Riders who own a good skateboard want to add power to it without buying a second board. They need a bolt-on electric drive that replaces the rear truck: it steers, drives and brakes, takes commands from a hand-held radio remote and carries its own battery. The rider pushes off and rides to work, swaps the battery by hand when it is empty, and can charge a phone from it. With the power off, the board must still roll freely, so that it can be pushed home. It is used outdoors all year, on wet roads and over kerbs.

The maker casts, moulds and machines parts for small vehicles. Its casting dies have no side cores, and it cannot heat-treat castings.

| Item | Target or limit |
|---|---|
| Yearly volume | 3,000 |
| Deck holes | 41.3 mm across, 54.0 or 63.5 mm along, M5 bolts |
| Size | up to 410 mm long, 320 mm wide and 125 mm deep below the deck |
| Mass with battery | up to 5 kg |
| Load | 100 kg, all of it over this truck, with shocks of 3 g |
| Speed on the flat | 35 km/h or more |
| Climb | 10 per cent, with 100 kg in all |
| Braking | holds 20 km/h down 10 per cent with 100 kg, also just after a full charge |
| Range | 8 km or more on the flat at 20 km/h |
| Steering | deck leans 12° or more each way |
| Battery change | no tools; release force up to 30 N |
| Phone charging | USB type A, 5 V, 1.5 A or more |
| Water | IP65 |

## Design

## What the hill and the kerb ask

- **Climb:** 100 kg on 10 per cent needs 98 N, plus about 15 N of rolling drag. On an 80 mm tyre, 113 N × 0.04 m is 4.5 N·m, or 2.3 N·m at each of two wheels. I design for 3.
- **Speed:** 35 km/h on that tyre is 2,320 rpm.
- **Braking:** Leaving out air drag, (98 − 15) N × 5.6 m/s is 460 W at the wheels, about 400 W after motor losses. A full pack can't take it.
- **Shock:** 100 kg at 3 g is 3 kN, or 1.5 kN a wheel.
- **Range:** I assume 26 N of drag at 20 km/h, 11 N of it from the air, and 75 per cent efficiency, which is 9.6 Wh/km. Eight kilometres need 77 Wh.

## Where motors, cells and heat go

| Choice | Option | At the brief's limits | Result |
|---|---|---|---|
| Drive | 63 mm motors with belts, beside the truck | ahead of the frame: 367 + 63 = 430 mm long, over 410; under it: 101 mm deep, 24 mm off the road even at 125 mm depth | out |
| | motors inside the wheels | no extra room, no belt to drag | chosen |
| Cells | ten 18650 in series | 72 Wh, 7.5 km | out |
| | seven pairs in series | 100.8 Wh, 10.5 km; 44 A at 25.2 V | chosen |
| Cell position | upright | over 65 mm deep, so less than 60 mm above the road even at 125 mm depth | out |
| | lying, two rows of seven | frame and pack 38 mm deep, 72 mm above the road | chosen |
| Full-pack braking | charge short of full | 1 km of hill returns 20 Wh, a fifth of the range | out |
| | resistor in the frame | 29.4² / 1.2 Ω = 720 W | chosen |
| Frame | steel | adds about 1.3 kg, to 5.6 kg | out |
| | die-cast aluminium | about 0.7 kg, and sheds heat | chosen |

One casting holds the truck, the controller's room and the battery bay. Its 25 fins stand over the controller and resistor. Magnesium would save about 0.24 kg, but the 5 kg limit doesn't need it.

## A truck that leans and stops

The kingpin leans 40°, and the hanger swings 20° each way: sin 20° × cos 40° is 0.262, or 15.2° of deck lean. The stop is the hanger's 12 mm eye, whose 5 mm web meets the 9.53 mm kingpin at that angle. Two urethane bushings bring it back.

The axle lies 70 mm below the deck. At 12° of lean, a deck as wide as the wheels comes 138 × sin 12° = 29 mm nearer. That leaves 41 mm, hence a tyre radius of 40.

## A motor inside an 80 mm tyre

From the middle outward come a 52 × 28 mm stator, a 0.5 mm air gap, fourteen magnets, a steel can of 63 mm, a nylon core and about 6.5 mm of urethane. Three newton-metres put about 25 kPa of shear on the gap. Six dogs carry the torque from can to core, so a worn tyre slides off after six screws.

The shaft is bonded 41 mm deep into the hanger, with a set screw on a flat. At the hanger's face, 1,500 N × 32 mm over 183 mm³ is 262 MPa; hardened 42CrMo4 yields above 700. The nut clamps the outer bearing. The inner one slides against a wave washer, so the two don't fight.

Four 2.2 mm leads need a 5.3 mm circle and run through the shaft's 8 mm bore. They leave the hanger near its middle and cross to the frame in a sleeved loop, the only place where they flex.

## A battery that clicks in

With the board upside down, two tongues go under a lip, and the tail swings down 13° until a sprung latch hooks over a ledge by 2.6 mm. Two screws would hold as well but need a tool. Foam pads and a bow spring hold the pack 0.5 mm off the floor, against lip and latch; the bow lifts the tail on release.

The bay may get wet. Controller room and pack are each sealed by 1.2 mm sponge squeezed to 0.8, soft enough for plastic covers. The contacts meet through a 3 mm foam face seal squeezed to 2.2.

## Pieces and how they are made

| Pieces | Material | Process and what it asks |
|---|---|---|
| Frame | aluminium A380 | die-cast, milled, drilled, coated; draft, upright cores only |
| Hanger | aluminium A356 | gravity die-cast, bought in T6, machined; one parting plane |
| Motor shaft | 42CrMo4 | turned, hardened, ground |
| Rotor can | steel S235 | bored from tube in one chucking |
| End caps, tyre retainer | aluminium 6061-T6 | turned, drilled |
| Tyre core; tyre | PA6-GF30; TPU | moulded; overmoulded on ribs |
| Bushings, pivot cup | TPU | injection-moulded |
| Base, pack shells, cell holders | PC-ABS V0 | injection-moulded; open notches in place of side holes |
| Latch; light ring; button | acetal; PC; TPE | injection-moulded; button moulded into the ring |
| Collars, grommets, boots, port covers | silicone | compression-moulded; lips strip off the core |
| Gaskets, contact seal, foam strips; thermal pads; lead guards | foam; silicone; PET | die-cut, flat |
| Cell links; dust shield; ejector spring | nickel-plated DC01; 304; 301 | stamped or laser-cut, formed where bent |
| Latch spring; resistor clamp | 304; 6063-T6 | coiled; sawn from extrusion and drilled |
| Circuit boards | FR4 | etched and placed |

Three thousand units a year carry dies and moulds for the large shapes; the round motor parts stay on the lathe.

**Bought:** cells, wound stators, magnets, 6903 and 6001 sealed bearings, brake resistor, blade connectors, kingpin and nuts, potting resin, screws and other small parts.

## Order of assembly

1. Press the stator on the shaft, fit the lead guard, pot the leads, and close rotor and caps over it. Add washer, nut, tyre and retainer.
2. Stand each motor stub up, drop on wave washer and dust shield, and lower the hanger over them. Fit set screws and lead boots.
3. Put pivot cup and grommets in the frame, then the hanger with its lower bushing. Press in the kingpin; add upper bushing, washer and nut.
4. Fit resistor, clamp, pads, controller and plug. Close with the base, which carries gasket, ejector spring and latch.
5. Weld the inner links to each row of cells, join the rows, weld the outer links, fit the blade socket and boards, and close the pack on its seal.
6. Swing the pack in.

## Check against the brief

The model below doesn't have the riser and deck bolts asked for under the weak spots, nor the hand-held remote, and its boards are drawn bare. The riser, the remote and the boards' layout are still to be worked out and hold up release, as do the tests asked for there.

| Target | Verdict |
|---|---|
| 3,000 a year | met by the processes above |
| Deck holes | met: both patterns, 41.3 across |
| Size | met: about 367 × 286 × 110 mm, 120 deep with the riser, against 410 × 320 × 125 |
| Mass | met by estimate: 4.1 kg nominal, 4.3 summed piece by piece, without the riser; that leaves 0.7 of the 5 kg for it and the boards' parts |
| 100 kg at 3 g | to be tested: shaft 262 MPa and hanger about 110 MPa hold, as A356 in T6 yields above 160, and the can backs the thin tyre core, which is still unproven; stress in the frame's tower and pivot post has still to be worked out |
| 35 km/h | to be tested with the bought winding |
| Climb | 3 N·m against 2.3 needed; motor heating to be tested |
| Braking | resistor takes 720 W, but its continuous rating is 400 W, no more than the hill gives. Uncooled, that warms the 0.7 kg frame by 0.6 °C a second, or about 110 °C in 1 km, so what the fins shed must be worked out, and the fins enlarged if it is too little; long hills to be tested |
| Range | 10.5 km by estimate; to be tested |
| Lean | met, against 12°: 15.2° at the truck's stop, about 13° where a wide deck without the riser meets a tyre |
| Battery release | 16 to 23 N by estimate; to be tested |
| USB | missed so far: the port's opening and cover are there, but its socket, the 2 A converter and the remote's radio are still to be laid out |
| IP65 | to be tested |
| Rolling with the power off | no gears or belts to turn; the motors' own drag to be tested |
| Remote | missed so far: the hand-held unit has still to be designed or chosen |

Weak spots I accept, must watch or must put right before release:

- A deck over about 205 mm wide at the axle touches a tyre before the truck's stop, unless it has wheel wells or a riser. That can throw the rider, so a 10 mm riser must come with the drive: at the stop a tyre reaches up 138 × 0.262 + 40 × 0.965 = 75 mm, against 80 mm then. This need is missed so far: the riser's outline and holes, and how a wide deck is kept from going without it, have still to be worked out.
- The tyre core's wall is 1.9 mm thick and lies 0.08 mm off the can, so it bends alone until the can backs it. Without the can's help it may give way at 0.6 to 1.2 kN, by estimate, against the 1.5 kN shock. But the can helps early: even across a gap of 0.3 mm, to allow for moulding and damp, lying down on it strains the wall by 0.95 × (1/31.5 − 1/31.8), or 0.03 per cent, and this nylon bears over 1. The shock must still be tried on a whole wheel.
- The contact seal's squeeze can fall from 27 to about 10 per cent at the end of the tolerances, which may let water reach the contacts. Thicker foam or closer tolerances must be settled before release.
- The battery's management board may approach 100 °C in a long run at peak load, close to what the PC-ABS bears. A cooler board is missed so far: its layout must still bring that down with heavier copper or more transistors in parallel, which cost board space.
- The flex life of the motor leads is untested, and a motor with worn bearings is changed whole. A broken lead ends a wheel's braking, so the loop must pass a flex test first.
- The inner pair of deck holes is tapped M5, so old 10-32 bolts, 0.17 mm thinner, would hold only loosely there and must be replaced. M5 countersunk bolts come with the drive, 25 mm long for this pair and 30 mm, with nuts 5 mm high, for the outer. A second set, 10 mm longer, is for use with the riser only, and is bagged apart and marked so. The outer pair goes through to nuts, but these holes are blind and tapped 12 mm deep, so bolts too long for them would bottom and leave the truck loose. Past the base, 25 mm leaves 21.5 mm for deck and thread, which suits decks 10.5 to 14 mm thick and keeps the bolt at least 1 mm short of the thread's end; other decks need other lengths.
- At 100.8 Wh the pack is just over the 100 Wh that airlines usually accept without approval.

design.py (build123d, millimetres) builds the pieces and their assembly, and ends with product, the parts list, where each made piece names the folder of its shop programs. Its other words: bodies: what moves as one, the first standing still; joins: how the copies of a body hold; joints: a tree, each at 0 in the pose drawn; after: joints that move first; holds_by: the pair that keeps a setting, or hand, or load; lifts_off: kept on by its weight, or free to be pulled out; stops: copies that meet at the end of a range; springs: their two ends; cables: drawn only; order: each copy with the way it comes from, and how far; show: about six seconds of the product at work; stands: false if it is held, hung or bolted down; mounted: what a wall, door or bench holds; bends: pressed aside as the other moves; part_of: the larger machine; carries: the load of its use; yearly: how many are made in a year; spec: the ratings, loads, sizes and flows of such a product; tolerances: datums, sizes and fits that matter, by piece. Part 1 of 3:

FILE: design.py
"""Bolt-on electric skateboard drive: truck, two hub motors, controller and click-in battery."""
from functools import cache
from math import atan2, copysign, cos, degrees, radians, sin, tan

from build123d import *


# Outlines are (x, y, corner radius) of the right half, clockwise.
FOOT, PLATE_TOP, NECK_TOP, TOP = 3.5, 10, 27.5, 38  # heights
FRAME_TOP = [(27.3, 130, 3), (27.5, 90, 40), (37, 69, 22), (80, 41.5, 20), (80, -70, 2000), (77.5, -167.3, 15), (0, -179.7, 400)]
FRAME_FOOT = [(30, 133, 3), (31, 92, 40), (41, 68.5, 22), (82.7, 42, 20), (82.7, -70, 2000), (80, -170.5, 17), (0, -183, 400)]
PLATE = [(0, 171.6, 60), (29.2, 169, 10), (29.4, 126, 3)]
NECK_SLOPE = [(70, TOP + 1), (70, TOP), (86, TOP), (101, NECK_TOP), (140, NECK_TOP), (140, TOP + 1)]
DECK_ACROSS, DECK_END, DECK_SHORT, DECK_LONG, DECK_HOLE, DECK_BOSS = 41.3, 160, 54, 63.5, 5.5, 11  # skateboard truck pattern, new and old school; ISO 273 medium holes for M5
DECK_HOLES = [(s * DECK_ACROSS / 2, y) for s in (1, -1) for y in (DECK_END, DECK_END - DECK_LONG + DECK_SHORT)]
DECK_TAPS = [(s * DECK_ACROSS / 2, DECK_END - DECK_LONG) for s in (1, -1)]  # blind M5
DECK_TIES = [(x + copysign(DECK_BOSS / 2 - 1, x), y) for x, y in DECK_TAPS]  # webs from their bosses to the wall
SLOTS, FIN_PITCH, SLOT_MOUTH, SLOT_ROOT, SLOT_FLOOR, MID_FLOOR, STEP_FLOOR = 26, 6, 3.3, 2.1, 27, 29, 32
GUSSETS, GUSSET = 3, [(79, 30), (79, TOP - 0.5), (94, 50.5), (94, 30)]
SLOT_FIELD = [(24.2, 99, 1), (24.2, 85, 1), (29.7, 82, 1), (30.2, 68.7, 1), (36, 65.5, 1), (71.8, 42.3, 1), (72.2, 33, 1), (76.5, 30.5, 2), (76.5, -10, 1)]
SLOT_STEPS = {MID_FLOOR: [(25.5, 38, 5), (46, 13.3, 6), (80, 9, 2), (80, -12, 2)], STEP_FLOOR: [(25, 37.5, 5), (36, 24.3, 1), (36, -11, 2)]}
ROOM = [(25, 128, 4), (26, 91, 45), (37, 65, 27), (77.7, 39.2, 15), (77.7, 3.3, 4), (47.5, 8.7, 6), (33.5, 25.6, 4)]
ROOM_STEP, ROOF, STEP_ROOF = [(23, 34.5, 4), (29, 26.5, 1.5)], 24, 29
LID_SCREWS = [(s * x, y) for s in (1, -1) for x, y in [(16, 128), (31.5, 78), (60, 50.5), (70, 4.7), (24, 25.6)]]
RIM_SCREWS, RIM_SLOT = [(s * x, y) for s in (1, -1) for x, y in [(78.8, -85), (45, -172)]], 1.6
STOCK = 0.5  # machining stock on cast faces
M3_CLEAR, M3_COARSE, M3_SINK, DECK_SINK = 3.4, 3.6, 6.8, 6.2
LID_TAP, DECK_TAP, BOARD_TAP, CLAMP_TAP, CAP_TAP = 7.5, 12, 5.4, 6, 6  # thread depths

# Base: grey edge, electronics lid and riser pad in one
BASE_EDGE = [(30, 80.7, 2), (87, 43.4, 24), (86.8, -70, 2000), (83.5, -177, 18), (0, -188.5, 480)]
BASE_CREST = [(30, 77.6, 2), (84.4, 43, 22), (84.4, -70, 2000), (81.7, -172, 18), (0, -184.7, 420)]
BASE_PLAQUE = [(80.5, 47), (82.7, 42.3), (84.7, 35), (86.8, 25), (90, 25), (90, 47)]
BASE_WINDOW = [(62, -14, 12), (62, -136, 12)]
BASE_PARTING, RIM_TOP, SEAL_THICK, SEAL_GAP = 2, 10, 1.2, 0.8
BAY_FLOOR, RECESS_FLOOR = 3, 1.5  # the pack is sprung clear of the floor, against the lip and the latch
NOSE_PADS, NOSE_PAD_D, NOSE_PAD_THICK = [(22, 2), (-22, 2)], 12, 3
EJECTOR_Y, EJECTOR_SIZE, EJECTOR_THICK, EJECTOR_ROOT, EJECTOR_FREE = -148, (136, 16, 3), 0.61, 10, 8  # free: degrees that its arms spring up
EJECTOR_ANGLE = degrees(atan2(FOOT - RECESS_FLOOR - EJECTOR_THICK, EJECTOR_SIZE[0] / 2 - EJECTOR_ROOT))
STUD_X, STUD_D, STUD_HOLE, STUD_HEAD = 5, 3, 3.2, (5, 0.8)

# Truck. Its own axes: origin in the hanger's eye, Y toward the pivot, Z up the kingpin
AXLE_Y, AXLE_Z, PIVOT_ANGLE, EYE_TO_AXLE, SWING = 114, 70, 40, 23, 20
TRUCK = Pos(0, AXLE_Y + EYE_TO_AXLE * cos(radians(PIVOT_ANGLE)), AXLE_Z - EYE_TO_AXLE * sin(radians(PIVOT_ANGLE))) * Rot(-PIVOT_ANGLE, 0, 0)
UP_KINGPIN, PIVOT_AXIS = [0, sin(radians(PIVOT_ANGLE)), cos(radians(PIVOT_ANGLE))], [0, -cos(radians(PIVOT_ANGLE)), sin(radians(PIVOT_ANGLE))]
HANGER_HALF, YOKE_HALF, EYE_HALF, SEAT_HALF = 76, 10.3, 2.5, 4.5
EYE_HOLE, EYE_SLOT = 12, 5  # the eye is drawn out toward the pivot, so that the hanger tips off over the kingpin
BAR = [(0, 2.5, 12.3, 12), (22, 2.4, 12.1, 11.7), (47, 2, 11.5, 10.6), (73, 1.2, 10.8, 9.8)]  # x, offset from the axle, half width, half height
YOKE = [(10, 32, 2), (33.5, -14.5, 24), (52, -19, 1), (52, -28, 1)]
POCKET_FLOOR = [(0, 37.5, 8), (21, -8.4, 4), (15.3, -14.4, 4)]
POCKET_MOUTH = [(0, 39.5, 9), (22.6, -9.5, 6), (16.5, -20.5, 6)]
NOSE_D, NOSE_END = 22, 39
PIVOT_D, PIVOT_BALL, SOCKET_D, SOCKET_MOUTH, SOCKET_DEPTH, SOCKET_END = 12, 46, 16, 40, 11, 54
POST = [(12.4, 183, 11), (12.4, 142, 2)]
TOWER, TOWER_FACE, TOWER_ROOF = [(15, 15, 14.5), (15, -28.5, 14.5)], -20, -26
KINGPIN_D, KINGPIN_LENGTH, KINGPIN_AF = 9.53, 60.3, 14.3  # 3/8-24 UNF x 2 3/8 in
KINGPIN_HOLE, KINGPIN_SEAT = 9.51, -32  # pressed into a reamed boss with anaerobic sealant, which shuts its knurl
BUSHING_D, ROAD_BUSHING_HIGH, ROAD_BUSHING_ROUND, PRELOAD, TOP_WASHER_THICK = 25, 10, 2, 0.3, 1.5
LEAD_D, LEADS, LEAD_PITCH = 2.2, 4, 2.4  # to each motor: three phases of 1.5 mm2 in thin-wall FEP, and a twin lead for its thermistor
LEAD_CORNERS, GRIP_PITCH, LEADS_HOLE = [(1, 1), (-1, 1), (-1, -1), (1, -1)], 2.9, 9
OUTLET_X, OUTLET_SEAT, OUTLET_SPOT, BOOT_TAIL, OUTLET_BEND = 27, 10, 11.2, 4, 7.5  # the leads leave the hanger toward the deck
INLET_X, INLET_Z, INLET_WALL, GROMMET_TAIL = 29.2, 16, 4.4, 3  # they enter the sides of the neck, in the frame's axes
OUTLETS = [Pos(s * OUTLET_X, -EYE_TO_AXLE) * Rot(180 + PIVOT_ANGLE, 0, 0) * Pos(0, 0, OUTLET_SEAT) for s in (1, -1)]
INLETS = [Pos(s * INLET_X, AXLE_Y, INLET_Z) * Rot(0, s * 90, 0) for s in (1, -1)]
# x, z and heading of the sleeved loop between them, under the axle. It takes up the steering, and lets the hanger tip off the kingpin
LOOP, SLEEVE_D = [(34, 45, -27), (47, 40.5, -21), (58, 33.5, -67), (58, 20.5, -137), (46, 15, -181)], 7
AXLE_BORE, AXLE_DEPTH, WIRE_BORE, SET_SCREW_X, SET_SCREW_SEAT = 13, 43, 10, 58, -12

# Hub motor, z outward from the hanger's end
SHAFT_START, SHAFT_END, SHAFT_BORE, BORE_END, LEAD_Z, LEAD_HOLE, SHAFT_COLLAR = -41, 67, 8, 16.5, 14.5, 6.5, 21
AXLE_THREAD, AXLE_PITCH, AXLE_NUT_AF, AXLE_WASHER_THICK = 7.94, 25.4 / 24, 12.7, 1.6  # skateboard axle nut, 5/16-24 UNF
INNER_BEARING, OUTER_BEARING, INNER_BEARING_Z, OUTER_BEARING_Z = (17, 21.2, 30, 7), (12, 17.1, 28, 8), 2, 50.5  # 6903 and 6001, 2RS, clearance C3
RING_LAND, SEAL_RECESS = 1.5, 0.3  # the bearings' seals lie below the faces of their rings
SHIELD_D, SHIELD_BORE, SHIELD_THICK, BEARING_FLOAT = 41.2, 17.2, 1.21, 0.4
STATOR_D, STATOR_BORE, STATOR_Z, STACK, TEETH, AIR_GAP, FLAT, FLAT_LENGTH = 52, 19, 17, 28, 12, 0.5, 1, 7
JOINTS_R, JOINTS_D, JOINTS_Z, POTTING_LENGTH = 18, 42, STATOR_Z - 5, 15
GUARD_BORE, GUARD_THICK = SHAFT_COLLAR + 0.1, 0.5
POLES, CAN_BORE, CAN_D, CAN_Z, CAN_END, CAN_TAPER, CAN_LEAD = 14, 58, 63, 2.5, 58, 0.6, 0.3
CAP_FIT, CAP_FACE, WASHER_Z = 0.05, 59.5, OUTER_BEARING_Z + OUTER_BEARING[3]
INNER_SEAT_FIT, OUTER_SEAT_FIT = 0.01, 0.02  # the can closes the inner seat further. Caps and outer rings are pressed in with retaining compound, good to 175 C
DOGS, DOG_WIDTH, DOG_Z, NOTCH_FLOOR = 6, 8, 54, 53.8
RETAINER_SCREWS, RETAINER_PCD, RETAINER_FACE = 6, 42, 62.5
RETAINER_HOLES = [tuple(at.position)[:2] for at in PolarLocations(RETAINER_PCD / 2, RETAINER_SCREWS)]
TYRE_D, TYRE_INNER, TREAD_START, TREAD_END, TYRE_OUTER = 80, 0.5, 4, 60, 62

# Controller, brake resistor and blade connector
BOARD_THICK, CONTROLLER_BACK, PAD_THICK, PAD_GAP = 1.6, 20, 1.5, 1.25
CONTROLLER_SCREWS = [(72, 20), (-72, 20), (29, 34.5), (-29, 34.5), (0, 65)]
BRIDGE_X, BRIDGE_Y, BRIDGE_PITCH, PAD_SIZE, PAD_CORNER, PHASE_Y = 52.5, 33, 12.5, (38, 10), 3, 25.3
PHASE_PADS = {s: [(s * (BRIDGE_X + k * BRIDGE_PITCH), PHASE_Y) for k in (-1, 0, 1)] for s in (1, -1)}
SUPPLY_PADS, BRAKE_PADS, SENSOR_PAD = [(7, 33), (-7, 33)], [(49, 46.8), (49, 52.2)], (22, 73)
BOARD_HOLE, SUPPLY_HOLE, PHASE_HOLE = 3.2, 3, 2.15
PACK_VOLTS, PEAK_AMPS, BRAKE_OHMS = 25.2, 40, 1.2  # the resistor takes 720 W at the 29.4 V of a full pack
RESISTOR_D, RESISTOR_LENGTH, RESISTOR_Y, RESISTOR_Z, CHANNEL_HALF = 7.94, 88.9, 49.5, 27, 48  # 5/16 x 3 1/2 in cartridge
CLAMP_SIZE, CLAMP_SEAT, CLAMP_GAP, CLAMP_X, CLAMP_LAND = (80, 21.4, 3), 24.3, 0.2, 21, (92, 22, 6.35)
CLAMP_Z = CLAMP_SEAT - CLAMP_GAP
CLAMP_HOLES = [(a * CLAMP_X, b * 6.5) for a in (1, -1) for b in (1, -1)]
CONNECTOR_HALF, BLADE_X, BLADE_Z, PLUG_FACE, SOCKET_FACE = 13, 7, 13.8, 18.6, 16.4
PLUG_WAIST, SOCKET_WAIST, WAIST = (20.5, 26.5), (11.3, 15.3), (23, 15, 2)
NOTCH_DEPTH, NOTCH_FLARE, NOTCH_CHAMFER, COLLAR_THICK, COLLAR_SQUEEZE = 18, 0.05, 1.2, 3.5, 0.3
CONTACT_SEAL, CONTACT_WINDOW, CONTACT_SEAL_THICK = (2 * CONNECTOR_HALF, 15, 2), (2 * BLADE_X + 4, 8.5, 1), 3

# Battery
NOSE_Y, TAIL_RECESS_Y, JOINT, BAY_PLAY, BAY_LEAN, LIP = 15.2, -163.5, 25, 0.4, 2.7, 5
TONGUE_X, SWAP_PIVOT, SWAP_ANGLE = 23.5, (0, NOSE_Y + BAY_PLAY, JOINT), 13  # the pack swings about the edge of the frame's lip
PACK_FRONT = [(33, NOSE_Y, 6), (44.5, 3.2, 10), (75.5, -1.8, 6)]
PACK_SIDE = [(75.6, -70, 2000), (73.5, -163.5, 12)]
PACK = [*PACK_FRONT, *PACK_SIDE, (0, -175.7, 370)]
PACK_BOX = [*PACK_FRONT, *PACK_SIDE, (30.5, -169.6, 3), (28, TAIL_RECESS_Y, 3)]
DISH, DISH_DEPTH, DISH_FLANK = [(0, -14.3, 450), (68.3, -20, 4), (66, -154.5, 11), (0, -161, 380)], 6, 14
PENINSULA = [(37, -5, 2), (17.3, -31, 2)]
PACK_WALL, PACK_FLOOR, LID_WALL, TUB_DRAFT, PACK_SEAL_THICK = 2.6, 2.2, 2.4, 1.3, 1.2
BUTTON_Y, BUTTON_D, RING_D, GAUGE_STEPS = -11.5, 22, 30, 5
PORT_X, PORT_Y, PORT_FLOOR = 24.2, 5.7, 34
PORT = [(-20, 7.2, 5.5), (7.2, 7.2, 4), (20, -7.2, 5.5), (-7.2, -7.2, 4)]  # the whole right-hand recess, about its middle
TETHER, COVER_GRIP = (10.6, -1.6), 0.25  # a cover's skirt is so much larger than its recess, all round
CELL_D, CELL_LENGTH, CELL_PITCH, COLUMNS, ROW_GAP, CELLS_Y, HOLDER_THICK = 18.6, 65, 19, 7, 9, -88.5, 1.2  # 18650 at its largest
CELL_Z = FOOT + PACK_FLOOR + HOLDER_THICK + CELL_D / 2
HOLDER_TOP = CELL_Z + CELL_D / 2 + HOLDER_THICK
BLOCK_HALF, CELL_CAP = CELL_LENGTH + ROW_GAP / 2, 1.2
LINK_THICK, LINK_WEB, LINK_BEND, LINK_BAND, LINK_LAP = 0.3, 8, 0.3, 10, 6  # nickel-plated battery strip, spot-welded
PROBE_D, PROBE_LENGTH, PROBE_COLUMNS, PROBE_PADS = 3, 8, (3.5, 1.5), [(15.5, -15.3), (-17, -15.3)]  # thermistors on the cells
FOAM_SIZE, FOAM_CORNER, FOAM_THICK, FOAM_X = (10, 100), 2, 4.2, 38
MANAGER_Z, MANAGER_SCREWS = 18.4, [(42, -5), (-42, -5)]
PACK_SCREWS = [*MANAGER_SCREWS, (67, CELLS_Y), (-67, CELLS_Y), (38, -162.8), (-38, -162.8)]
CELL_PADS, PACK_PADS, SENSE_Y = [(55, -11), (-55, -11)], [(7, 1), (-7, 1)], -15.3
BOARD_RIBS = [(PORT_X, -1.5), (-PORT_X, -1.5), (0, BUTTON_Y)]
LAMP_Z, STEM_HOLE, HEADER_AT, HEADER_PITCH, HEADER_HOLE = 28.5, 9, (-1.5, -3.8), 2, 0.8
HEADER_PINS = [(HEADER_AT[0] + (k - GAUGE_STEPS / 2) * HEADER_PITCH, HEADER_AT[1]) for k in range(GAUGE_STEPS + 1)]

# Latch, in the frame's axes
LATCH_Y, LATCH_Z, LATCH_HALF, LATCH_OPEN, LATCH_PIN = -173, 14, 25, 18, 3
TAB_END, TAB_TOP, TAB_SLOPE, TAB_BROW = -183.5, 8.3, 40, -179.6
LEDGE_TIP, LEDGE_SLOPE, SPRING_Z, SPRING_FROM, SPRING_TO = -169.6, 22, 7, -174.2, -165.2
LEDGE_LAND, LEDGE_LEAD = 1, 1.7  # a 45 degree lead-in under the ledge's tip turns the latch's crest aside as the pack clicks in
SPRING_D, SPRING_WIRE, SPRING_TURNS, SPRING_FREE = 7, 0.9, 4, 12.2

UP = (Align.CENTER, Align.CENTER, Align.MIN)
DOWN = (Align.CENTER, Align.CENTER, Align.MAX)
CUT, FLIP, SIDES = Mode.SUBTRACT, Rot(0, 180, 0), (1, -1)


def outline(corners, inset=0, half=True, same_radii=False):
    """A rounded outline, moved inward by inset. A half is mirrored about x = 0."""
    if half:
        corners = [*corners, *[(-x, y, r) for x, y, r in corners[::-1] if x]]
    points, radii = [], []
    for a, b, c in zip(corners[-1:] + corners[:-1], corners, corners[1:] + corners[:1]):
        u, v = (Vector(b[:2]) - Vector(a[:2])).normalized(), (Vector(c[:2]) - Vector(b[:2])).normalized()
        points.append(Vector(b[:2]) + Vector(u.Y + v.Y, -u.X - v.X) * inset / (1 + u.dot(v)))
        radii.append(b[2] if same_radii else max(b[2] + inset * copysign(1, u.cross(v).Z), 0.5))
    with BuildSketch() as sketch:
        with BuildLine():
            FilletPolyline(*points[::-1], radius=radii[::-1], close=True)
        make_face()
    return sketch.face()


def between(*faces, ruled=True):
    """A loft through placed faces."""
    return Solid.make_loft([face.outer_wire() for face in faces], ruled)


def drafted(corners, *levels, half=True):
    """An outline raised through levels of (z, inset)."""
    return between(*[Pos(0, 0, z) * outline(corners, inset, half) for z, inset in levels])


def block(half_width, y0, y1, *levels, radius=1):
    """A drafted block, centred on x = 0."""
    return drafted([(half_width, y1, radius), (half_width, y0, radius)], *levels)


def turned(*profile):
    """A body of revolution about z from (radius, z)."""
    with BuildPart() as part:
        with BuildSketch(Plane.XZ):
            Polygon(*profile, align=None)
        revolve(axis=Axis.Z)
    return part.part


def across(profile, half_width):
    """A (y, z) profile drawn out to both sides."""
    with BuildPart() as part:
        with BuildSketch(Plane.YZ):
            Polygon(*profile, align=None)
        extrude(amount=half_width, both=True)
    return part.part


def boss(radius, tip, root, draft=2):
    """A round boss or core pin that grows from its tip to its root."""
    return turned((0, tip), (radius, tip), (radius + abs(root - tip) * tan(radians(draft)), root), (0, root))


def ball_ended(radius, root, centre):
    """A pin along +z that ends in a half ball."""
    with BuildPart() as part:
        with BuildSketch(Plane.XZ):
            with BuildLine():
                Polyline((0, centre + radius), (0, root), (radius, root), (radius, centre))
                RadiusArc((radius, centre), (0, centre + radius), -radius)
            make_face()
        revolve(axis=Axis.Z)
    return part.part


def tapped(thread, pitch, depth):
    """A blind tapped hole along +z, with its run-out and the drill's point."""
    core, drilled = (thread - pitch) / 2, depth + 2 * pitch
    return turned((0, -1), (thread / 2, -1), (thread / 2, depth), (core, depth), (core, drilled), (0, drilled + 0.6 * core))


def countersunk(depth, hole=M3_CLEAR, sink=M3_SINK):
    """A hole along +z, countersunk at z = 0; for an ISO 10642 M3 screw unless told otherwise."""
    return turned((0, -1), (sink / 2, -1), (sink / 2, 0), (hole / 2, (sink - hole) / 2), (hole / 2, depth), (0, depth))


def countersunk_slot(depth):
    """The same for a coarse hole, drawn out along y."""
    levels = [(-1, M3_SINK), (0, M3_SINK), ((M3_SINK - M3_COARSE) / 2, M3_COARSE), (depth, M3_COARSE)]
    with BuildPart() as slot:
        for z, d in levels:
            with BuildSketch(Plane.XY.offset(z)):
                SlotCenterToCenter(RIM_SLOT, d, rotation=90)
        loft(ruled=True)
    return slot.part


def on_truck(*point):
    return tuple((TRUCK * Pos(*point)).position)


def column(k):
    return (k - (COLUMNS - 1) / 2) * CELL_PITCH


# ---------------------------------------------------------------- frame

@cache
def tower():
    """The kingpin tower: it leaves its sloping face along the kingpin, then falls steeply."""
    (x, near, r), (_, far, _) = TOWER
    return between(Pos(0, 0, PLATE_TOP - 2) * outline([(x + 2.5, 134, r), (x + 2.5, 76, r)]),
                   TRUCK * Pos(0, 0, TOWER_FACE - 8) * outline([(x + 0.4, near + 8, r), (x + 0.4, far, r)]),
                   TRUCK * Pos(0, 0, TOWER_FACE) * outline(TOWER))


def latch_notches():
    """The stepped opening in the frame's tail, for the latch and its pin."""
    return [block(LATCH_HALF + 2, -190, -166, (FOOT - 2, 0), (31, 1.4), radius=2),
            block(31, -191, -165, (FOOT - 2, 0), (LATCH_Z + LATCH_PIN / 2 + 0.1, 0.7), radius=2)]

def connector_notch(y0, y1, rim, way):
    """A notch for a connector and its collar, open at z = rim; way is 1 if it goes up from there."""
    deep = NOTCH_DEPTH - NOTCH_CHAMFER
    return block(CONNECTOR_HALF, y0, y1, (rim - 2 * way, -NOTCH_FLARE * (deep + 2)), (rim + way * deep, 0), (rim + way * NOTCH_DEPTH, NOTCH_CHAMFER), radius=2)


def hole_cores():
    """Upright cores from above and below, which leave little of the pivot socket and the kingpin's hole to be drilled."""
    def core(mouth, *levels):
        return between(*[Pos(0, 0, z) * TRUCK * mouth * Face(Wire.make_circle(r)) for z, r in levels])

    socket = TRUCK * Pos(0, SOCKET_MOUTH - 10) * Rot(90, 0, 0) * drilled(SOCKET_D - 2 * STOCK, SOCKET_DEPTH + 9.5)
    kingpin = TRUCK * Pos(0, 0, TOWER_FACE + 5) * drilled(KINGPIN_HOLE - 2 * STOCK, 25)
    roof = TRUCK * block(15, SOCKET_END - 30, SOCKET_END + 30, (-30, 0), (5.4, 0))
    return [core(Pos(0, SOCKET_MOUTH) * Rot(90, 0, 0), (2, 7.3), (-22, 6)) & socket, core(Pos(0, SOCKET_END) * Rot(90, 0, 0), (-8, 5.6), (16, 4.3)) & roof,
            *[core(Pos(0, 0, z), (way, 4), (-16 * way, 3.1)) & kingpin for z, way in [(TOWER_FACE, 1), (KINGPIN_SEAT, -1)]]]

def drilled(d, depth):
    """A hole down from z = 0, with the drill's point."""
    return turned((0, 1), (d / 2, 1), (d / 2, -depth), (0, -depth - 0.3 * d))


@cache
def fin_slots():
    """What is taken out between the fins."""
    with BuildPart() as slots:
        with BuildSketch(Plane.XZ.offset(-105)):
            with Locations((0, SLOT_FLOOR)), GridLocations(FIN_PITCH, 0, SLOTS, 1):
                Polygon((-SLOT_ROOT / 2, 0), (SLOT_ROOT / 2, 0), (SLOT_MOUTH / 2 + 0.05, TOP + 1 - SLOT_FLOOR), (-SLOT_MOUTH / 2 - 0.05, TOP + 1 - SLOT_FLOOR), align=None)
        extrude(amount=120)
        add(drafted(SLOT_FIELD, (SLOT_FLOOR - 1, 0.6), (TOP + 2, -0.1)), mode=Mode.INTERSECT)
        add([drafted(corners, (SLOT_FLOOR - 1, -0.6), (floor, 0.4)) for floor, corners in SLOT_STEPS.items()], mode=CUT)
        with Locations(Pos(0, RESISTOR_Y, RESISTOR_Z) * Rot(0, 90, 0)):  # hump over the brake resistor
            add(turned((0, -80), (4, -80), (4, -55), (6.4, -53), (6.4, 53), (4, 55), (4, 80), (0, 80)), mode=CUT)
        with Locations((CLAMP_X, 0), (-CLAMP_X, 0)):  # raised floors over the clamp's screws
            add(across([(10, ROOF), (70, ROOF), (57, STEP_FLOOR + 1.2), (10, STEP_FLOOR + 1.2)], FIN_PITCH / 2), mode=CUT)
        with Locations(*[(copysign(4.5 * FIN_PITCH, x), y) for x, y in CONTROLLER_SCREWS[2:4]]):  # and over two of the controller's
            add(block(FIN_PITCH / 2, -4, 3.5, (SLOT_FLOOR - 1, -0.3), (MID_FLOOR, 0)), mode=CUT)
        add(tower(), mode=CUT)
    return slots.part


@cache
def frame_room():
    """The sealed room for the controller, as cast."""
    low = FOOT - 2 * STOCK
    with BuildPart() as room:
        add(drafted(ROOM, (low, 0), (ROOF, 0.8)))
        add(drafted(ROOM_STEP, (ROOF - 1, 0), (STEP_ROOF, 0.5)))
        with BuildSketch(Plane.YZ), Locations((RESISTOR_Y, RESISTOR_Z)):  # channel for the resistor
            Circle(RESISTOR_D / 2 - STOCK)
            Polygon((-3.75, -3.5), (3.75, -3.5), (3.42, 0.5), (-3.42, 0.5), align=None)
        extrude(amount=RESISTOR_LENGTH / 2, both=True)
        with Locations(*LID_SCREWS):
            add(boss(3.6, low - 0.5, ROOF + 5.5, 1.5), mode=CUT)
        with Locations(*DECK_TAPS):
            add(boss(DECK_BOSS / 2, low - 0.5, ROOF + 1, 1), mode=CUT)
        with Locations(*DECK_TIES):
            add(block(3.5, -4.8, 4.8, (low - 0.5, 0), (ROOF + 1, -0.4)), mode=CUT)
        with Locations(*CONTROLLER_SCREWS):
            add(boss(3.2, CONTROLLER_BACK - STOCK, ROOF + 0.5, 5), mode=CUT)
        with Locations((BRIDGE_X, BRIDGE_Y), (-BRIDGE_X, BRIDGE_Y)):  # pedestals for the thermal pads
            add(block(PAD_SIZE[0] / 2, -PAD_SIZE[1] / 2, PAD_SIZE[1] / 2, (CONTROLLER_BACK + PAD_GAP - STOCK, 0), (ROOF + 0.5, -0.4), radius=PAD_CORNER), mode=CUT)
    with BuildPart() as shaft:  # inside the tower
        add(between(Pos(0, 0, ROOF - 2) * outline([(13.2, 125, 11), (13.2, 85, 11)]), TRUCK * Pos(0, 0, TOWER_ROOF) * outline([(12, 11.5, 11), (12, -25.5, 11)])))
        add(block(8.5, 104.8, 120.5, (ROOF - 1, 0), (52, -0.6), radius=4) & TRUCK * block(12, -20, 20, (KINGPIN_SEAT, 0), (TOWER_FACE, 0)), mode=CUT)  # the kingpin's boss
        with Locations((KINGPIN_AF / 2 + 4.3, 0), (-KINGPIN_AF / 2 - 4.3, 0)):  # ribs that key its head
            add(block(4, 106.5, 111.5, (ROOF + 0.5, 0), (47, -0.4)), mode=CUT)
    return room.part + shaft.part


@cache
def frame_casting():
    low = FOOT - STOCK
    with BuildPart() as body:
        add(between(Pos(0, 0, low) * outline(FRAME_FOOT), Pos(0, 0, TOP - 0.8) * outline(FRAME_TOP), Pos(0, 0, TOP) * outline(FRAME_TOP, 0.7)))
        with BuildSketch(Plane.YZ) as slope:  # the fins run down to the neck
            Polygon(*NECK_SLOPE, align=None)
            fillet(slope.vertices().filter_by(lambda v: (v.X, v.Y) == NECK_SLOPE[2]), 18)
        extrude(amount=50, both=True, mode=CUT)
        add(tower())
        with GridLocations(FIN_PITCH, 0, GUSSETS, 1):  # the middle fins climb the tower
            add(across(GUSSET, FIN_PITCH) & block(1.45, 70, 100, (SLOT_FLOOR, 0), (55, 0.5), radius=0.8))
        add(drafted(PLATE, (low, 0), (PLATE_TOP - 1.5, 0.3), (PLATE_TOP, 2.2)))
        # pivot post, cored from below
        crown = TRUCK * Plane.XZ.offset(-SOCKET_MOUTH).location * drafted([(12.8, 11.5, 12.5), (12.8, -60, 1)], (-50, 0), (0, 0))
        add(drafted(POST, (low, 0), (40, 1.2)) & crown)
        add(drafted(POST, (low - 1, 3.5), (40, 4.9)) & across([(149, low - 1), (157.8, 18.8), (168.2, 10.1), (182, 26.5), (182, low - 1)], 12), mode=CUT)
        # battery bay: its front leans forward, so that the pack can swing out
        mouth = [*[(x, y + BAY_LEAN, r) for x, y, r in PACK_FRONT], *PACK[len(PACK_FRONT):]]
        add(between(Pos(0, 0, low - 1) * outline(PACK, -BAY_PLAY - 0.7), Pos(0, 0, JOINT) * outline(PACK, -BAY_PLAY), Pos(0, 0, TOP + 1) * outline(mouth, -BAY_PLAY - 0.35)), mode=CUT)
        lip = block(31, 5, NOSE_Y + BAY_PLAY + LIP, (low - 1, -0.7), (JOINT, 0), radius=2)
        add([lip, connector_notch(17, 30, FOOT, 1), *latch_notches()], mode=CUT)
        with Locations(*DECK_TAPS):
            add(boss(1.5, FOOT + DECK_TAP + 1, low - 1, 2), mode=CUT)
        add([frame_room(), fin_slots(), *hole_cores()], mode=CUT)
        with Locations(*[(copysign(3.5 * FIN_PITCH, x), y) for x, y in DECK_TAPS]):  # the slots over these bosses go deeper
            add(block(0.75, -3, 1.4, (SLOT_FLOOR - 6.5, 0), (SLOT_FLOOR + 0.5, -0.25), radius=0.6), mode=CUT)
    return body.part


def make_frame():
    with BuildPart() as machined:
        with Locations((0, 0, FOOT)):  # gasket face, pedestals and board seats
            Box(200, 400, 5, align=DOWN)
        with Locations(*[(s * BRIDGE_X, BRIDGE_Y, CONTROLLER_BACK + PAD_GAP) for s in SIDES]):
            Box(PAD_SIZE[0] + 1, PAD_SIZE[1] + 1, 1, align=DOWN)
        with Locations(*[(x, y, CONTROLLER_BACK) for x, y in CONTROLLER_SCREWS]):
            Cylinder(4, 1, align=DOWN)
            add(tapped(3, 0.5, BOARD_TAP))
        with BuildSketch(Plane.XY.offset(CLAMP_SEAT)), Locations((0, RESISTOR_Y)):  # land for the resistor's clamp
            RectangleRounded(*CLAMP_LAND)
        extrude(amount=-1)
        with Locations((0, RESISTOR_Y, CLAMP_SEAT)), Locations(*CLAMP_HOLES):
            add(tapped(3, 0.5, CLAMP_TAP))
        with BuildSketch(Plane.XY.offset(RESISTOR_Z)), Locations((0, RESISTOR_Y)):  # the resistor's bed
            SlotCenterToCenter(2 * CHANNEL_HALF, RESISTOR_D)
        extrude(amount=ROOF - RESISTOR_Z)
        with BuildSketch(Plane.XY.offset(RESISTOR_Z)), Locations((0, RESISTOR_Y)):
            SlotCenterToCenter(2 * CHANNEL_HALF, RESISTOR_D)
            Rectangle(200, RESISTOR_D, align=(Align.CENTER, Align.MAX), mode=CUT)
        revolve(axis=Axis((0, RESISTOR_Y, RESISTOR_Z), (1, 0, 0)), revolution_arc=180)
        with Locations(*[(x, y, FOOT) for x, y in LID_SCREWS + RIM_SCREWS]):
            add(tapped(3, 0.5, LID_TAP))
        with Locations(*[(x, y, FOOT) for x, y in DECK_TAPS]):
            add(tapped(5, 0.8, DECK_TAP))
        with Locations(*[Pos(x, y, PLATE_TOP) * FLIP for x, y in DECK_HOLES]):
            add(countersunk(8, DECK_HOLE, DECK_SINK))
        with Locations(TRUCK * Pos(0, 0, TOWER_FACE)):
            add(drilled(KINGPIN_HOLE, TOWER_FACE - KINGPIN_SEAT + 1))
        with Locations(*INLETS):
            add(drilled(LEADS_HOLE, INLET_WALL + 1))
        with Locations(TRUCK * Pos(0, SOCKET_MOUTH) * Rot(90, 0, 0)):
            add(drilled(SOCKET_D, SOCKET_DEPTH))
    with BuildPart() as frame:
        add(frame_casting())
        add(machined.part, mode=CUT)
    return frame.part


def gasket_shape(margin=0):
    """The band round the controller's room, with an eye at each screw."""
    with BuildSketch() as band:
        add(outline(ROOM, -3.2 - margin))
        add(outline(ROOM, -0.6 + margin), mode=CUT)
        with Locations(*LID_SCREWS):
            Circle(3.4 + margin)
        with Locations(*DECK_TAPS):
            Circle(DECK_BOSS / 2 + margin)
        with Locations(*DECK_TIES):
            Rectangle(6, 9 + 2 * margin)
    return band.sketch


def make_base_gasket():
    """Silicone sponge, soft enough for the plastic base to squeeze it between the screws"""
    with BuildPart() as gasket:
        with BuildSketch():
            add(gasket_shape())
            with Locations(*LID_SCREWS):
                Circle(M3_CLEAR / 2, mode=CUT)
            with Locations(*DECK_TAPS):
                Circle(2.7, mode=CUT)
        extrude(amount=SEAL_THICK)
    return gasket.part


def tab_window():
    return block(LATCH_HALF + 1, -195, -166.7, (-1, 0), (TAB_TOP + 0.2, 0.45))


def make_base(staked=True):
    """As moulded, the studs for the ejector spring stand straight."""
    with BuildPart() as plaques:  # a shallow panel on each shoulder
        with BuildSketch(Plane.XY.offset(BASE_PARTING + 1)):
            Polygon(*BASE_PLAQUE[::-1], align=None)
            mirror(about=Plane.YZ)
        extrude(amount=RIM_TOP)
        add(between(Pos(0, 0, BASE_PARTING) * outline(BASE_EDGE, 0.4), Pos(0, 0, RIM_TOP) * outline(BASE_CREST, 0.4)), mode=CUT)
    with BuildPart() as base:
        add(between(outline(BASE_EDGE, 0.6), Pos(0, 0, 0.5) * outline(BASE_EDGE, 0.05), Pos(0, 0, BASE_PARTING) * outline(BASE_EDGE), Pos(0, 0, RIM_TOP) * outline(BASE_CREST)))
        add(plaques.part, mode=CUT)
        add(drafted(FRAME_FOOT, (FOOT, -0.15), (RIM_TOP + 1, -0.3)), mode=CUT)
        add(block(43.5, 50, 90, (FOOT, 0), (RIM_TOP + 1, -1)), mode=CUT)
        with BuildSketch():  # riser pad under the truck
            add([outline(FRAME_FOOT, 0.3), outline(PLATE, 0.8), outline(POST, 0.8)])
        extrude(amount=FOOT)
        add(drafted(PACK, (BAY_FLOOR, -0.8), (FOOT + 0.1, -0.9)), mode=CUT)
        with BuildSketch(Plane.XY.offset(RECESS_FLOOR)):
            with Locations((0, EJECTOR_Y)):
                RectangleRounded(*[size + 1.5 for size in EJECTOR_SIZE])
            with Locations(*NOSE_PADS):
                Circle(NOSE_PAD_D / 2 + 1)
        extrude(amount=FOOT, mode=CUT)
        head_d, head_high = STUD_HEAD
        with Locations(*[(s * STUD_X, EJECTOR_Y, RECESS_FLOOR + EJECTOR_THICK) for s in SIDES]):
            Cylinder(STUD_D / 2, EJECTOR_THICK, align=DOWN)
            Cylinder(*(head_d / 2, head_high) if staked else (STUD_D / 2, head_high * (head_d / STUD_D) ** 2), align=UP)
        with BuildSketch():
            add(outline(BASE_WINDOW))
            with Locations(*DECK_HOLES):
                Circle(3.6)
            with Locations(*DECK_TAPS):
                Circle(2.8)
        extrude(amount=FOOT, mode=CUT)
        with BuildSketch(Plane.XY.offset(FOOT)):
            add(gasket_shape(0.3))
        extrude(amount=-SEAL_GAP, mode=CUT)
        with Locations(*LID_SCREWS):
            add(countersunk(FOOT + 0.5, M3_COARSE), mode=CUT)
        with Locations(*RIM_SCREWS):  # slotted, so that the plastic can shrink and grow
            add(countersunk_slot(FOOT + 0.5), mode=CUT)
        # forks for the latch pin and the seat of the latch spring
        with Locations((LATCH_HALF + 3.2, 0), (-LATCH_HALF - 3.2, 0)):
            add(block(1.8, LATCH_Y - 3, LATCH_Y + 3, (FOOT - 1, -0.1), (LATCH_Z + 1.2, 0.1), radius=0.7))
        with BuildSketch(Plane.YZ), Locations((LATCH_Y, LATCH_Z + 2)):
            SlotCenterToCenter(4, LATCH_PIN + 0.1, rotation=90)
        extrude(amount=LATCH_HALF + 6, both=True, mode=CUT)
        add(block(5, SPRING_TO, SPRING_TO + 2.1, (FOOT - 1, -0.08), (11.5, 0.08), radius=0.7))
        add(block(LATCH_HALF + 4, TAB_BROW - 0.2, TAB_BROW + 2.5, (FOOT - 1, 0), (RIM_TOP + 1.5, 0.2), radius=0.7))  # brow over the tab
        add(tab_window(), mode=CUT)
        add(block(LATCH_HALF + 0.5, -195, TAB_BROW, (TAB_TOP, 0), (RIM_TOP + 2, -0.2)), mode=CUT)  # room for the fingertip
    return base.part


def make_ejector_spring():
    """A bow under the pack's tail, drawn pressed down. It lifts the tail when the latch lets go"""
    half, rise = EJECTOR_SIZE[0] / 2, FOOT - RECESS_FLOOR - EJECTOR_THICK
    bow = [(-half, rise), (-EJECTOR_ROOT, 0), (EJECTOR_ROOT, 0), (half, rise)]
    with BuildPart() as spring:
        with BuildSketch(Plane.XZ):
            Polygon(*bow, *[(x, z + EJECTOR_THICK) for x, z in bow[::-1]], align=None)
        extrude(amount=EJECTOR_SIZE[1], both=True)
        with BuildSketch():
            RectangleRounded(*EJECTOR_SIZE)
            with GridLocations(2 * STUD_X, 0, 2, 1):
                Circle(STUD_HOLE / 2, mode=CUT)
        extrude(amount=FOOT, mode=Mode.INTERSECT)
    return spring.part


def ledge_z(y):
    """Height of the sloping face on which the latch hooks."""
    return JOINT - (y - LEDGE_TIP - 0.7) * tan(radians(LEDGE_SLOPE))


def make_latch():
    """The tab's pad slopes in line with the pin, so that a finger's friction can't hold it back."""
    tip, arm, pad = LEDGE_TIP + 2.6, LEDGE_TIP - 0.4, 3.7
    profile = [(tip, ledge_z(tip)), (tip, JOINT + 0.3), (arm + 0.2, JOINT + 5), (arm - 1.8, JOINT + 5), (arm - 3.2, JOINT + 2), (arm - 3.2, LATCH_Z),
               (SPRING_FROM - 2.6, LATCH_Z - 1), (SPRING_FROM - 2.6, TAB_TOP), (TAB_END + pad, TAB_TOP), (TAB_END, TAB_TOP - pad * tan(radians(TAB_SLOPE))), (TAB_END, FOOT),
               (SPRING_FROM, FOOT), (SPRING_FROM, LATCH_Z - 2), (arm, LATCH_Z), (arm, ledge_z(arm))]
    with BuildPart() as latch:
        with BuildSketch(Plane.YZ):
            Polygon(*profile, align=None)
            with Locations((LATCH_Y, LATCH_Z)):
                Circle(3.3)
        extrude(amount=LATCH_HALF, taper=0.5)
        mirror(about=Plane.YZ)
        with Locations(*[Pos(0, LATCH_Y, LATCH_Z) * Rot(0, s * 90, 0) for s in SIDES]):
            add(boss(LATCH_PIN / 2 + 0.05, 0, LATCH_HALF + 1, 0.52), mode=CUT)
        with Locations(Pos(0, SPRING_FROM, SPRING_Z) * Rot(-90 - LATCH_OPEN / 2, 0, 0)):  # spigot: guides the spring and ends the stroke
            add(turned((0, -1), (2.2, -1), (1.2, 6.75), (0, 6.75)))
    return latch.part


def make_thermal_pad():
    with BuildPart() as pad:
        with BuildSketch():
            RectangleRounded(*PAD_SIZE, PAD_CORNER)
        extrude(amount=PAD_THICK)
    return pad.part


def make_resistor_clamp():
    """It presses the resistor into its bed of heat-sink paste, and screens it from the board."""
    with BuildPart() as clamp:
        Box(*CLAMP_SIZE, align=DOWN)
        with Locations((0, 0, RESISTOR_Z - CLAMP_Z)):
            Cylinder(RESISTOR_D / 2, RESISTOR_LENGTH, rotation=(0, 90, 0), mode=CUT)
        with Locations((0, 0, -CLAMP_SIZE[2])), Locations(*CLAMP_HOLES):
            add(countersunk(CLAMP_SIZE[2]), mode=CUT)
    return clamp.part


def make_controller_board():
    with BuildPart() as board:
        with BuildSketch():
            add(outline(ROOM, 1.7))
            with Locations((0, 114)):
                Rectangle(80, 60, mode=CUT)
            with Locations((0, 20)):
                RectangleRounded(2 * CONNECTOR_HALF + 8, 18, 1, mode=CUT)
            with Locations(*LID_SCREWS):
                Circle(5, mode=CUT)
            with Locations(*CONTROLLER_SCREWS):
                Circle(BOARD_HOLE / 2, mode=CUT)
            with Locations(*SUPPLY_PADS):
                Circle(SUPPLY_HOLE / 2, mode=CUT)
            with Locations(*PHASE_PADS[1], *PHASE_PADS[-1], *[(-x, y) for x, y in BRAKE_PADS]):  # it is fitted face down
                Circle(PHASE_HOLE / 2, mode=CUT)
        extrude(amount=BOARD_THICK)
    return board.part


def make_connector_collar():
    """It is stretched into a connector's waist, and the notch wedges it tight. y runs from the notch's rim to its floor."""
    half, deep = CONNECTOR_HALF + COLLAR_SQUEEZE, NOTCH_DEPTH - NOTCH_CHAMFER
    with BuildPart() as collar:
        with BuildSketch():
            add(outline([(half - NOTCH_CHAMFER - 0.2, NOTCH_DEPTH + COLLAR_SQUEEZE, 0.5), (half, deep + 0.1, 0.5), (half + NOTCH_FLARE * deep, 0, 0.3)], same_radii=True))
            with Locations((0, NOTCH_DEPTH / 2)):
                RectangleRounded(*WAIST, mode=CUT)
        extrude(amount=COLLAR_THICK / 2, both=True)
    return collar.part

def make_contact_seal():
    with BuildPart() as seal:
        with BuildSketch():
            RectangleRounded(*CONTACT_SEAL)
            RectangleRounded(*CONTACT_WINDOW, mode=CUT)
        extrude(amount=CONTACT_SEAL_THICK)
    return seal.part

# ---------------------------------------------------------------- truck

@cache
def hanger_casting():
    with BuildPart() as hanger:
        for x, offset, wide, high in [*[(-x, *rest) for x, *rest in BAR[:0:-1]], *BAR]:
            with BuildSketch(Plane.YZ.offset(x)):
                with Locations((-EYE_TO_AXLE - offset, 0)):
                    Ellipse(wide, high)
        loft()
        with BuildSketch(Plane.XY.shift_origin((0, -EYE_TO_AXLE, 0))):  # flared ends, with stock for facing
            with BuildLine():
                Polyline((HANGER_HALF - 1.5, 12.6), (HANGER_HALF + 2 * STOCK, 12.6), (HANGER_HALF + 3 * STOCK, 0), (HANGER_HALF - 9, 0), (HANGER_HALF - 9, 9))
                RadiusArc((HANGER_HALF - 9, 9), (HANGER_HALF - 1.5, 12.6), -9)
            make_face()
            mirror(about=Plane.YZ)
        revolve(axis=Axis((0, -EYE_TO_AXLE, 0), (1, 0, 0)))
        for s in SIDES:
            add(between(*[Pos(0, 0, s * z) * outline(YOKE, inset, same_radii=True) for z, inset in [(0, 0), (4, 0.25), (7.5, 0.8), (9.5, 1.9), (YOKE_HALF, 3.2)]], ruled=False))
        with Locations(Rot(-90, 0, 0)):  # nose and pivot pin
            add(turned((0, 18), (8, 18), (NOSE_D / 2, 28), (NOSE_D / 2, NOSE_END - 0.8), (NOSE_D / 2 - 0.8, NOSE_END - 0.3), (PIVOT_D / 2, NOSE_END), (0, NOSE_END)))
            add(ball_ended(PIVOT_D / 2, NOSE_END, PIVOT_BALL))
        with Locations((SET_SCREW_X, -EYE_TO_AXLE), (-SET_SCREW_X, -EYE_TO_AXLE)):  # bosses for the set screws
            add(boss(3.8, SET_SCREW_SEAT, -6, 10))
        add(between(Pos(0, 0, SEAT_HALF) * outline(POCKET_FLOOR), Pos(0, 0, 12.5) * outline(POCKET_MOUTH)), mode=CUT)
        add(drafted(POCKET_FLOOR, (-13, -0.6), (-SEAT_HALF, 0)), mode=CUT)
        for s in SIDES:  # bushing seats
            add(boss(BUSHING_D / 2 + 0.2, s * EYE_HALF, s * (SEAT_HALF + 0.5), 20), mode=CUT)
    return hanger.part


def make_hanger():
    with BuildPart() as hanger:
        add(hanger_casting())
        Box(2 * HANGER_HALF, 200, 50, mode=Mode.INTERSECT)
        with BuildSketch(), Locations((0, EYE_SLOT / 2)):
            SlotCenterToCenter(EYE_SLOT, EYE_HOLE, rotation=90)
        extrude(amount=SEAT_HALF, both=True, mode=CUT)
        with Locations(Pos(0, -EYE_TO_AXLE) * Rot(0, 90, 0), Pos(0, -EYE_TO_AXLE) * Rot(0, -90, 0)):
            seat = HANGER_HALF - AXLE_DEPTH
            add(turned((0, -1), (WIRE_BORE / 2, -1), (WIRE_BORE / 2, seat - 0.9), (AXLE_BORE / 2, seat), (AXLE_BORE / 2, HANGER_HALF - 0.4), (AXLE_BORE / 2 + 1, HANGER_HALF + 0.6),
                       (0, HANGER_HALF + 0.6)), mode=CUT)
        with Locations((SET_SCREW_X, -EYE_TO_AXLE), (-SET_SCREW_X, -EYE_TO_AXLE)):
            Cylinder(2, 15, align=DOWN, mode=CUT)
        with Locations(*OUTLETS):
            Cylinder(OUTLET_SPOT / 2, OUTLET_SEAT, align=UP, mode=CUT)
            Cylinder(LEADS_HOLE / 2, OUTLET_SEAT, align=DOWN, mode=CUT)
    return hanger.part


def make_road_bushing():
    with BuildPart() as bushing:
        with BuildSketch(Plane.XZ):
            with BuildLine():
                FilletPolyline((BUSHING_D / 2, 0), (14.8, ROAD_BUSHING_HIGH), (KINGPIN_D / 2, ROAD_BUSHING_HIGH), radius=ROAD_BUSHING_ROUND)
                Polyline((KINGPIN_D / 2, ROAD_BUSHING_HIGH), (KINGPIN_D / 2, 0), (BUSHING_D / 2, 0))
            make_face()
        revolve(axis=Axis.Z)
    return bushing.part


def make_board_bushing():
    high = PRELOAD - EYE_HALF - TOWER_FACE
    with BuildPart() as bushing:
        add(turned((KINGPIN_D / 2, 0), (BUSHING_D / 2, 0), (BUSHING_D / 2 + 0.2, high / 2), (BUSHING_D / 2, high), (KINGPIN_D / 2, high)))
    return bushing.part


def make_pivot_cup():
    deep, play = SOCKET_END - SOCKET_MOUTH, 0.1
    with BuildPart() as cup:
        add(turned((0, -0.9), (10, -0.9), (10, 0), (SOCKET_D / 2 + 0.2, 0), (SOCKET_D / 2 + 0.1, SOCKET_DEPTH - 1), (SOCKET_D / 2 - 0.6, SOCKET_DEPTH + 0.3), (3, deep), (0, deep)))
        add(ball_ended(PIVOT_D / 2 + play, -1, PIVOT_BALL - SOCKET_MOUTH - play), mode=CUT)
        add(boss(PIVOT_D / 2 + play - 0.02, PIVOT_BALL - SOCKET_MOUTH - 1, -1, 2), mode=CUT)
    return cup.part


def make_grommet():
    """It seals and grips each of a motor's leads in the neck's wall, and its lip snaps out inside"""
    plug, lip = LEADS_HOLE / 2 + 0.25, LEADS_HOLE / 2 + 0.8
    with BuildPart() as grommet:
        add(turned((0, -INLET_WALL - 2), (plug - 0.6, -INLET_WALL - 2), (lip, -INLET_WALL - 0.5), (lip, -INLET_WALL), (plug, -INLET_WALL), (plug, 0),
                   (6, 0), (6, 1.5), (4, GROMMET_TAIL), (0, GROMMET_TAIL)))
        with GridLocations(GRIP_PITCH, GRIP_PITCH, 2, 2):
            Hole(LEAD_D / 2 - 0.05)
    return grommet.part


def make_lead_boot():
    """It lines the hanger's outlet and grips each lead, so that they flex only in the loop. Its lips lie over the edge inside the bore"""
    plug, flange, top = LEADS_HOLE / 2 + 0.2, OUTLET_SPOT / 2 - 0.1, WIRE_BORE / 2 - 1 - OUTLET_SEAT
    with BuildPart() as boot:
        with Locations((0, 0, top)):
            Cylinder(plug + 0.6, 1.5, align=UP)
        with Locations((0, 0, -OUTLET_SEAT)):
            Cylinder(WIRE_BORE / 2, 20, rotation=(0, 90, 0), mode=Mode.INTERSECT)
        add(turned((0, top), (plug, top), (plug, 0), (flange, 0), (flange, 1.5), (3.8, BOOT_TAIL), (0, BOOT_TAIL)))
        add(boss(3.3, top + 4, top - 1, 11), mode=CUT)  # throat for the bend
        with GridLocations(GRIP_PITCH, GRIP_PITCH, 2, 2):
            Hole(LEAD_D / 2 - 0.05)
    return boot.part


# ---------------------------------------------------------------- hub motor

def shaft_steps():
    """(diameter, z of its outer end) of each step of the shaft, from the hanger outward.
    The first is bonded into the hanger with retaining compound. The nut clamps the outer bearing; the inner one slides, against a wave washer."""
    return [(AXLE_BORE - 0.03, 0), (INNER_BEARING[0] - 0.01, INNER_BEARING_Z + INNER_BEARING[3] + BEARING_FLOAT), (SHAFT_COLLAR, STATOR_Z), (STATOR_BORE + 0.03, STATOR_Z + STACK + 1.5),
            (16, OUTER_BEARING_Z), (OUTER_BEARING[0] - 0.01, WASHER_Z - 0.5), (6.5, WASHER_Z + 1.5), (AXLE_THREAD, SHAFT_END)]


def make_motor_shaft():
    profile, start = [(SHAFT_BORE / 2, SHAFT_START), (AXLE_BORE / 2 - 0.5, SHAFT_START)], SHAFT_START + 1
    for d, end in shaft_steps():
        profile += [(d / 2, start), (d / 2, end)]
        start = end
    profile[-1:] = [(AXLE_THREAD / 2, SHAFT_END - 0.7), (AXLE_THREAD / 2 - 0.7, SHAFT_END), (0, SHAFT_END), (0, BORE_END + 0.18 * SHAFT_BORE), (SHAFT_BORE / 2, BORE_END)]
    with BuildPart() as shaft:
        add(turned(*profile))
        with Locations((STATOR_BORE / 2 - FLAT, 0, STATOR_Z)):  # flats for the stator and the set screw
            Box(3, 20, STACK + 3, align=(Align.MIN, Align.CENTER, Align.MIN), mode=CUT)
        with Locations((AXLE_BORE / 2 - FLAT, 0, SET_SCREW_X - HANGER_HALF)):
            Box(3, 20, FLAT_LENGTH, align=(Align.MIN, Align.CENTER, Align.CENTER), mode=CUT)
        with Locations(Pos(0, 0, LEAD_Z) * Rot(0, 90, 0)):
            Cylinder(LEAD_HOLE / 2, 12, align=UP, mode=CUT)
    return shaft.part


@cache
def make_stator_core():
    """A stack of 0.2 mm laminations, drawn as one block with the epoxy coat that insulates it from the coils"""
    with BuildPart() as core:
        with BuildSketch(Plane.XY.offset(STATOR_Z)):
            Circle(STATOR_D / 2)
            Circle(STATOR_D / 2 - 1.8, mode=CUT)
            with PolarLocations(STATOR_D / 2, TEETH, 180 / TEETH):
                Rectangle(6, 2, mode=CUT)
            with PolarLocations(19, TEETH):
                Rectangle(12, 5.4)
            Circle(13.5)
            Circle(STATOR_BORE / 2, mode=CUT)
            with Locations((STATOR_BORE / 2 - FLAT + 1.02, 0)):
                Rectangle(2, 10)
        extrude(amount=STACK)
    return core.part


def make_stator_winding():
    with BuildPart() as coil:
        with BuildSketch(Plane.YZ.offset(23.3)):
            with Locations((0, STATOR_Z + STACK / 2)):
                RectangleRounded(12, STACK + 8, 4)
        extrude(amount=-9.3, taper=14.5)
        with Locations((19, 0, STATOR_Z)):
            Box(12, 5.4, STACK, align=UP, mode=CUT)
    with BuildPart() as winding:
        with PolarLocations(0, TEETH):
            add(coil.part)
        add(Pos(0, 0, JOINTS_Z) * ring(2 * JOINTS_R, JOINTS_D, 2.5))  # the joints between the coils
    return winding.part


def make_lead_guard():
    """Bonded to the shaft and the winding, it holds the leads against the coils and off the turning cap"""
    return ring(GUARD_BORE, JOINTS_D, GUARD_THICK)


def make_magnet():
    with BuildPart() as magnet:
        with BuildSketch(Plane.XZ):
            with Locations((STATOR_D / 2 + AIR_GAP, STATOR_Z - 1)):
                Rectangle((CAN_BORE - STATOR_D) / 2 - AIR_GAP - 0.04, STACK + 2, align=Align.MIN)
        revolve(axis=Axis.Z, revolution_arc=22)
    return magnet.part


def can_radius(z):
    """The tyre slides onto a slight taper."""
    return CAN_D / 2 - (z - CAN_Z) * tan(radians(CAN_TAPER))


def make_rotor_can():
    with BuildPart() as can:
        r = CAN_BORE / 2
        add(turned((r, CAN_Z + CAN_LEAD), (r + CAN_LEAD, CAN_Z), (can_radius(CAN_Z), CAN_Z), (can_radius(CAN_END), CAN_END), (r + CAN_LEAD, CAN_END), (r, CAN_END - CAN_LEAD)))
        with Locations((0, 0, NOTCH_FLOOR)), PolarLocations(r + 1, DOGS):
            Box(6, DOG_WIDTH, 6, align=UP, mode=CUT)
    return can.part


def cap_profile(face, flange_d, flange, web, back, seat_d, seat):
    """The outside and the bore of an end cap, each from its outer face at z = face to the back of its hub."""
    way, spigot, bore = copysign(1, back), (CAN_BORE + CAP_FIT) / 2, seat_d / 2
    outside = [(flange_d / 2, 0), (flange_d / 2, flange), (spigot, flange), (spigot, web - way * 0.4), (spigot - 0.4, web), (bore + 4, web), (bore + 3, back)]
    inside = [(bore + 0.4, 0), (bore, way * 0.4), (bore, seat), (bore - 2, seat), (bore - 2, back)]
    return [[(r, face + z) for r, z in side] for side in (outside, inside)]


INNER_CAP = cap_profile(TYRE_INNER, 64, CAN_Z - TYRE_INNER, 7, 10, INNER_BEARING[2] - INNER_SEAT_FIT, INNER_BEARING_Z + INNER_BEARING[3] - TYRE_INNER)
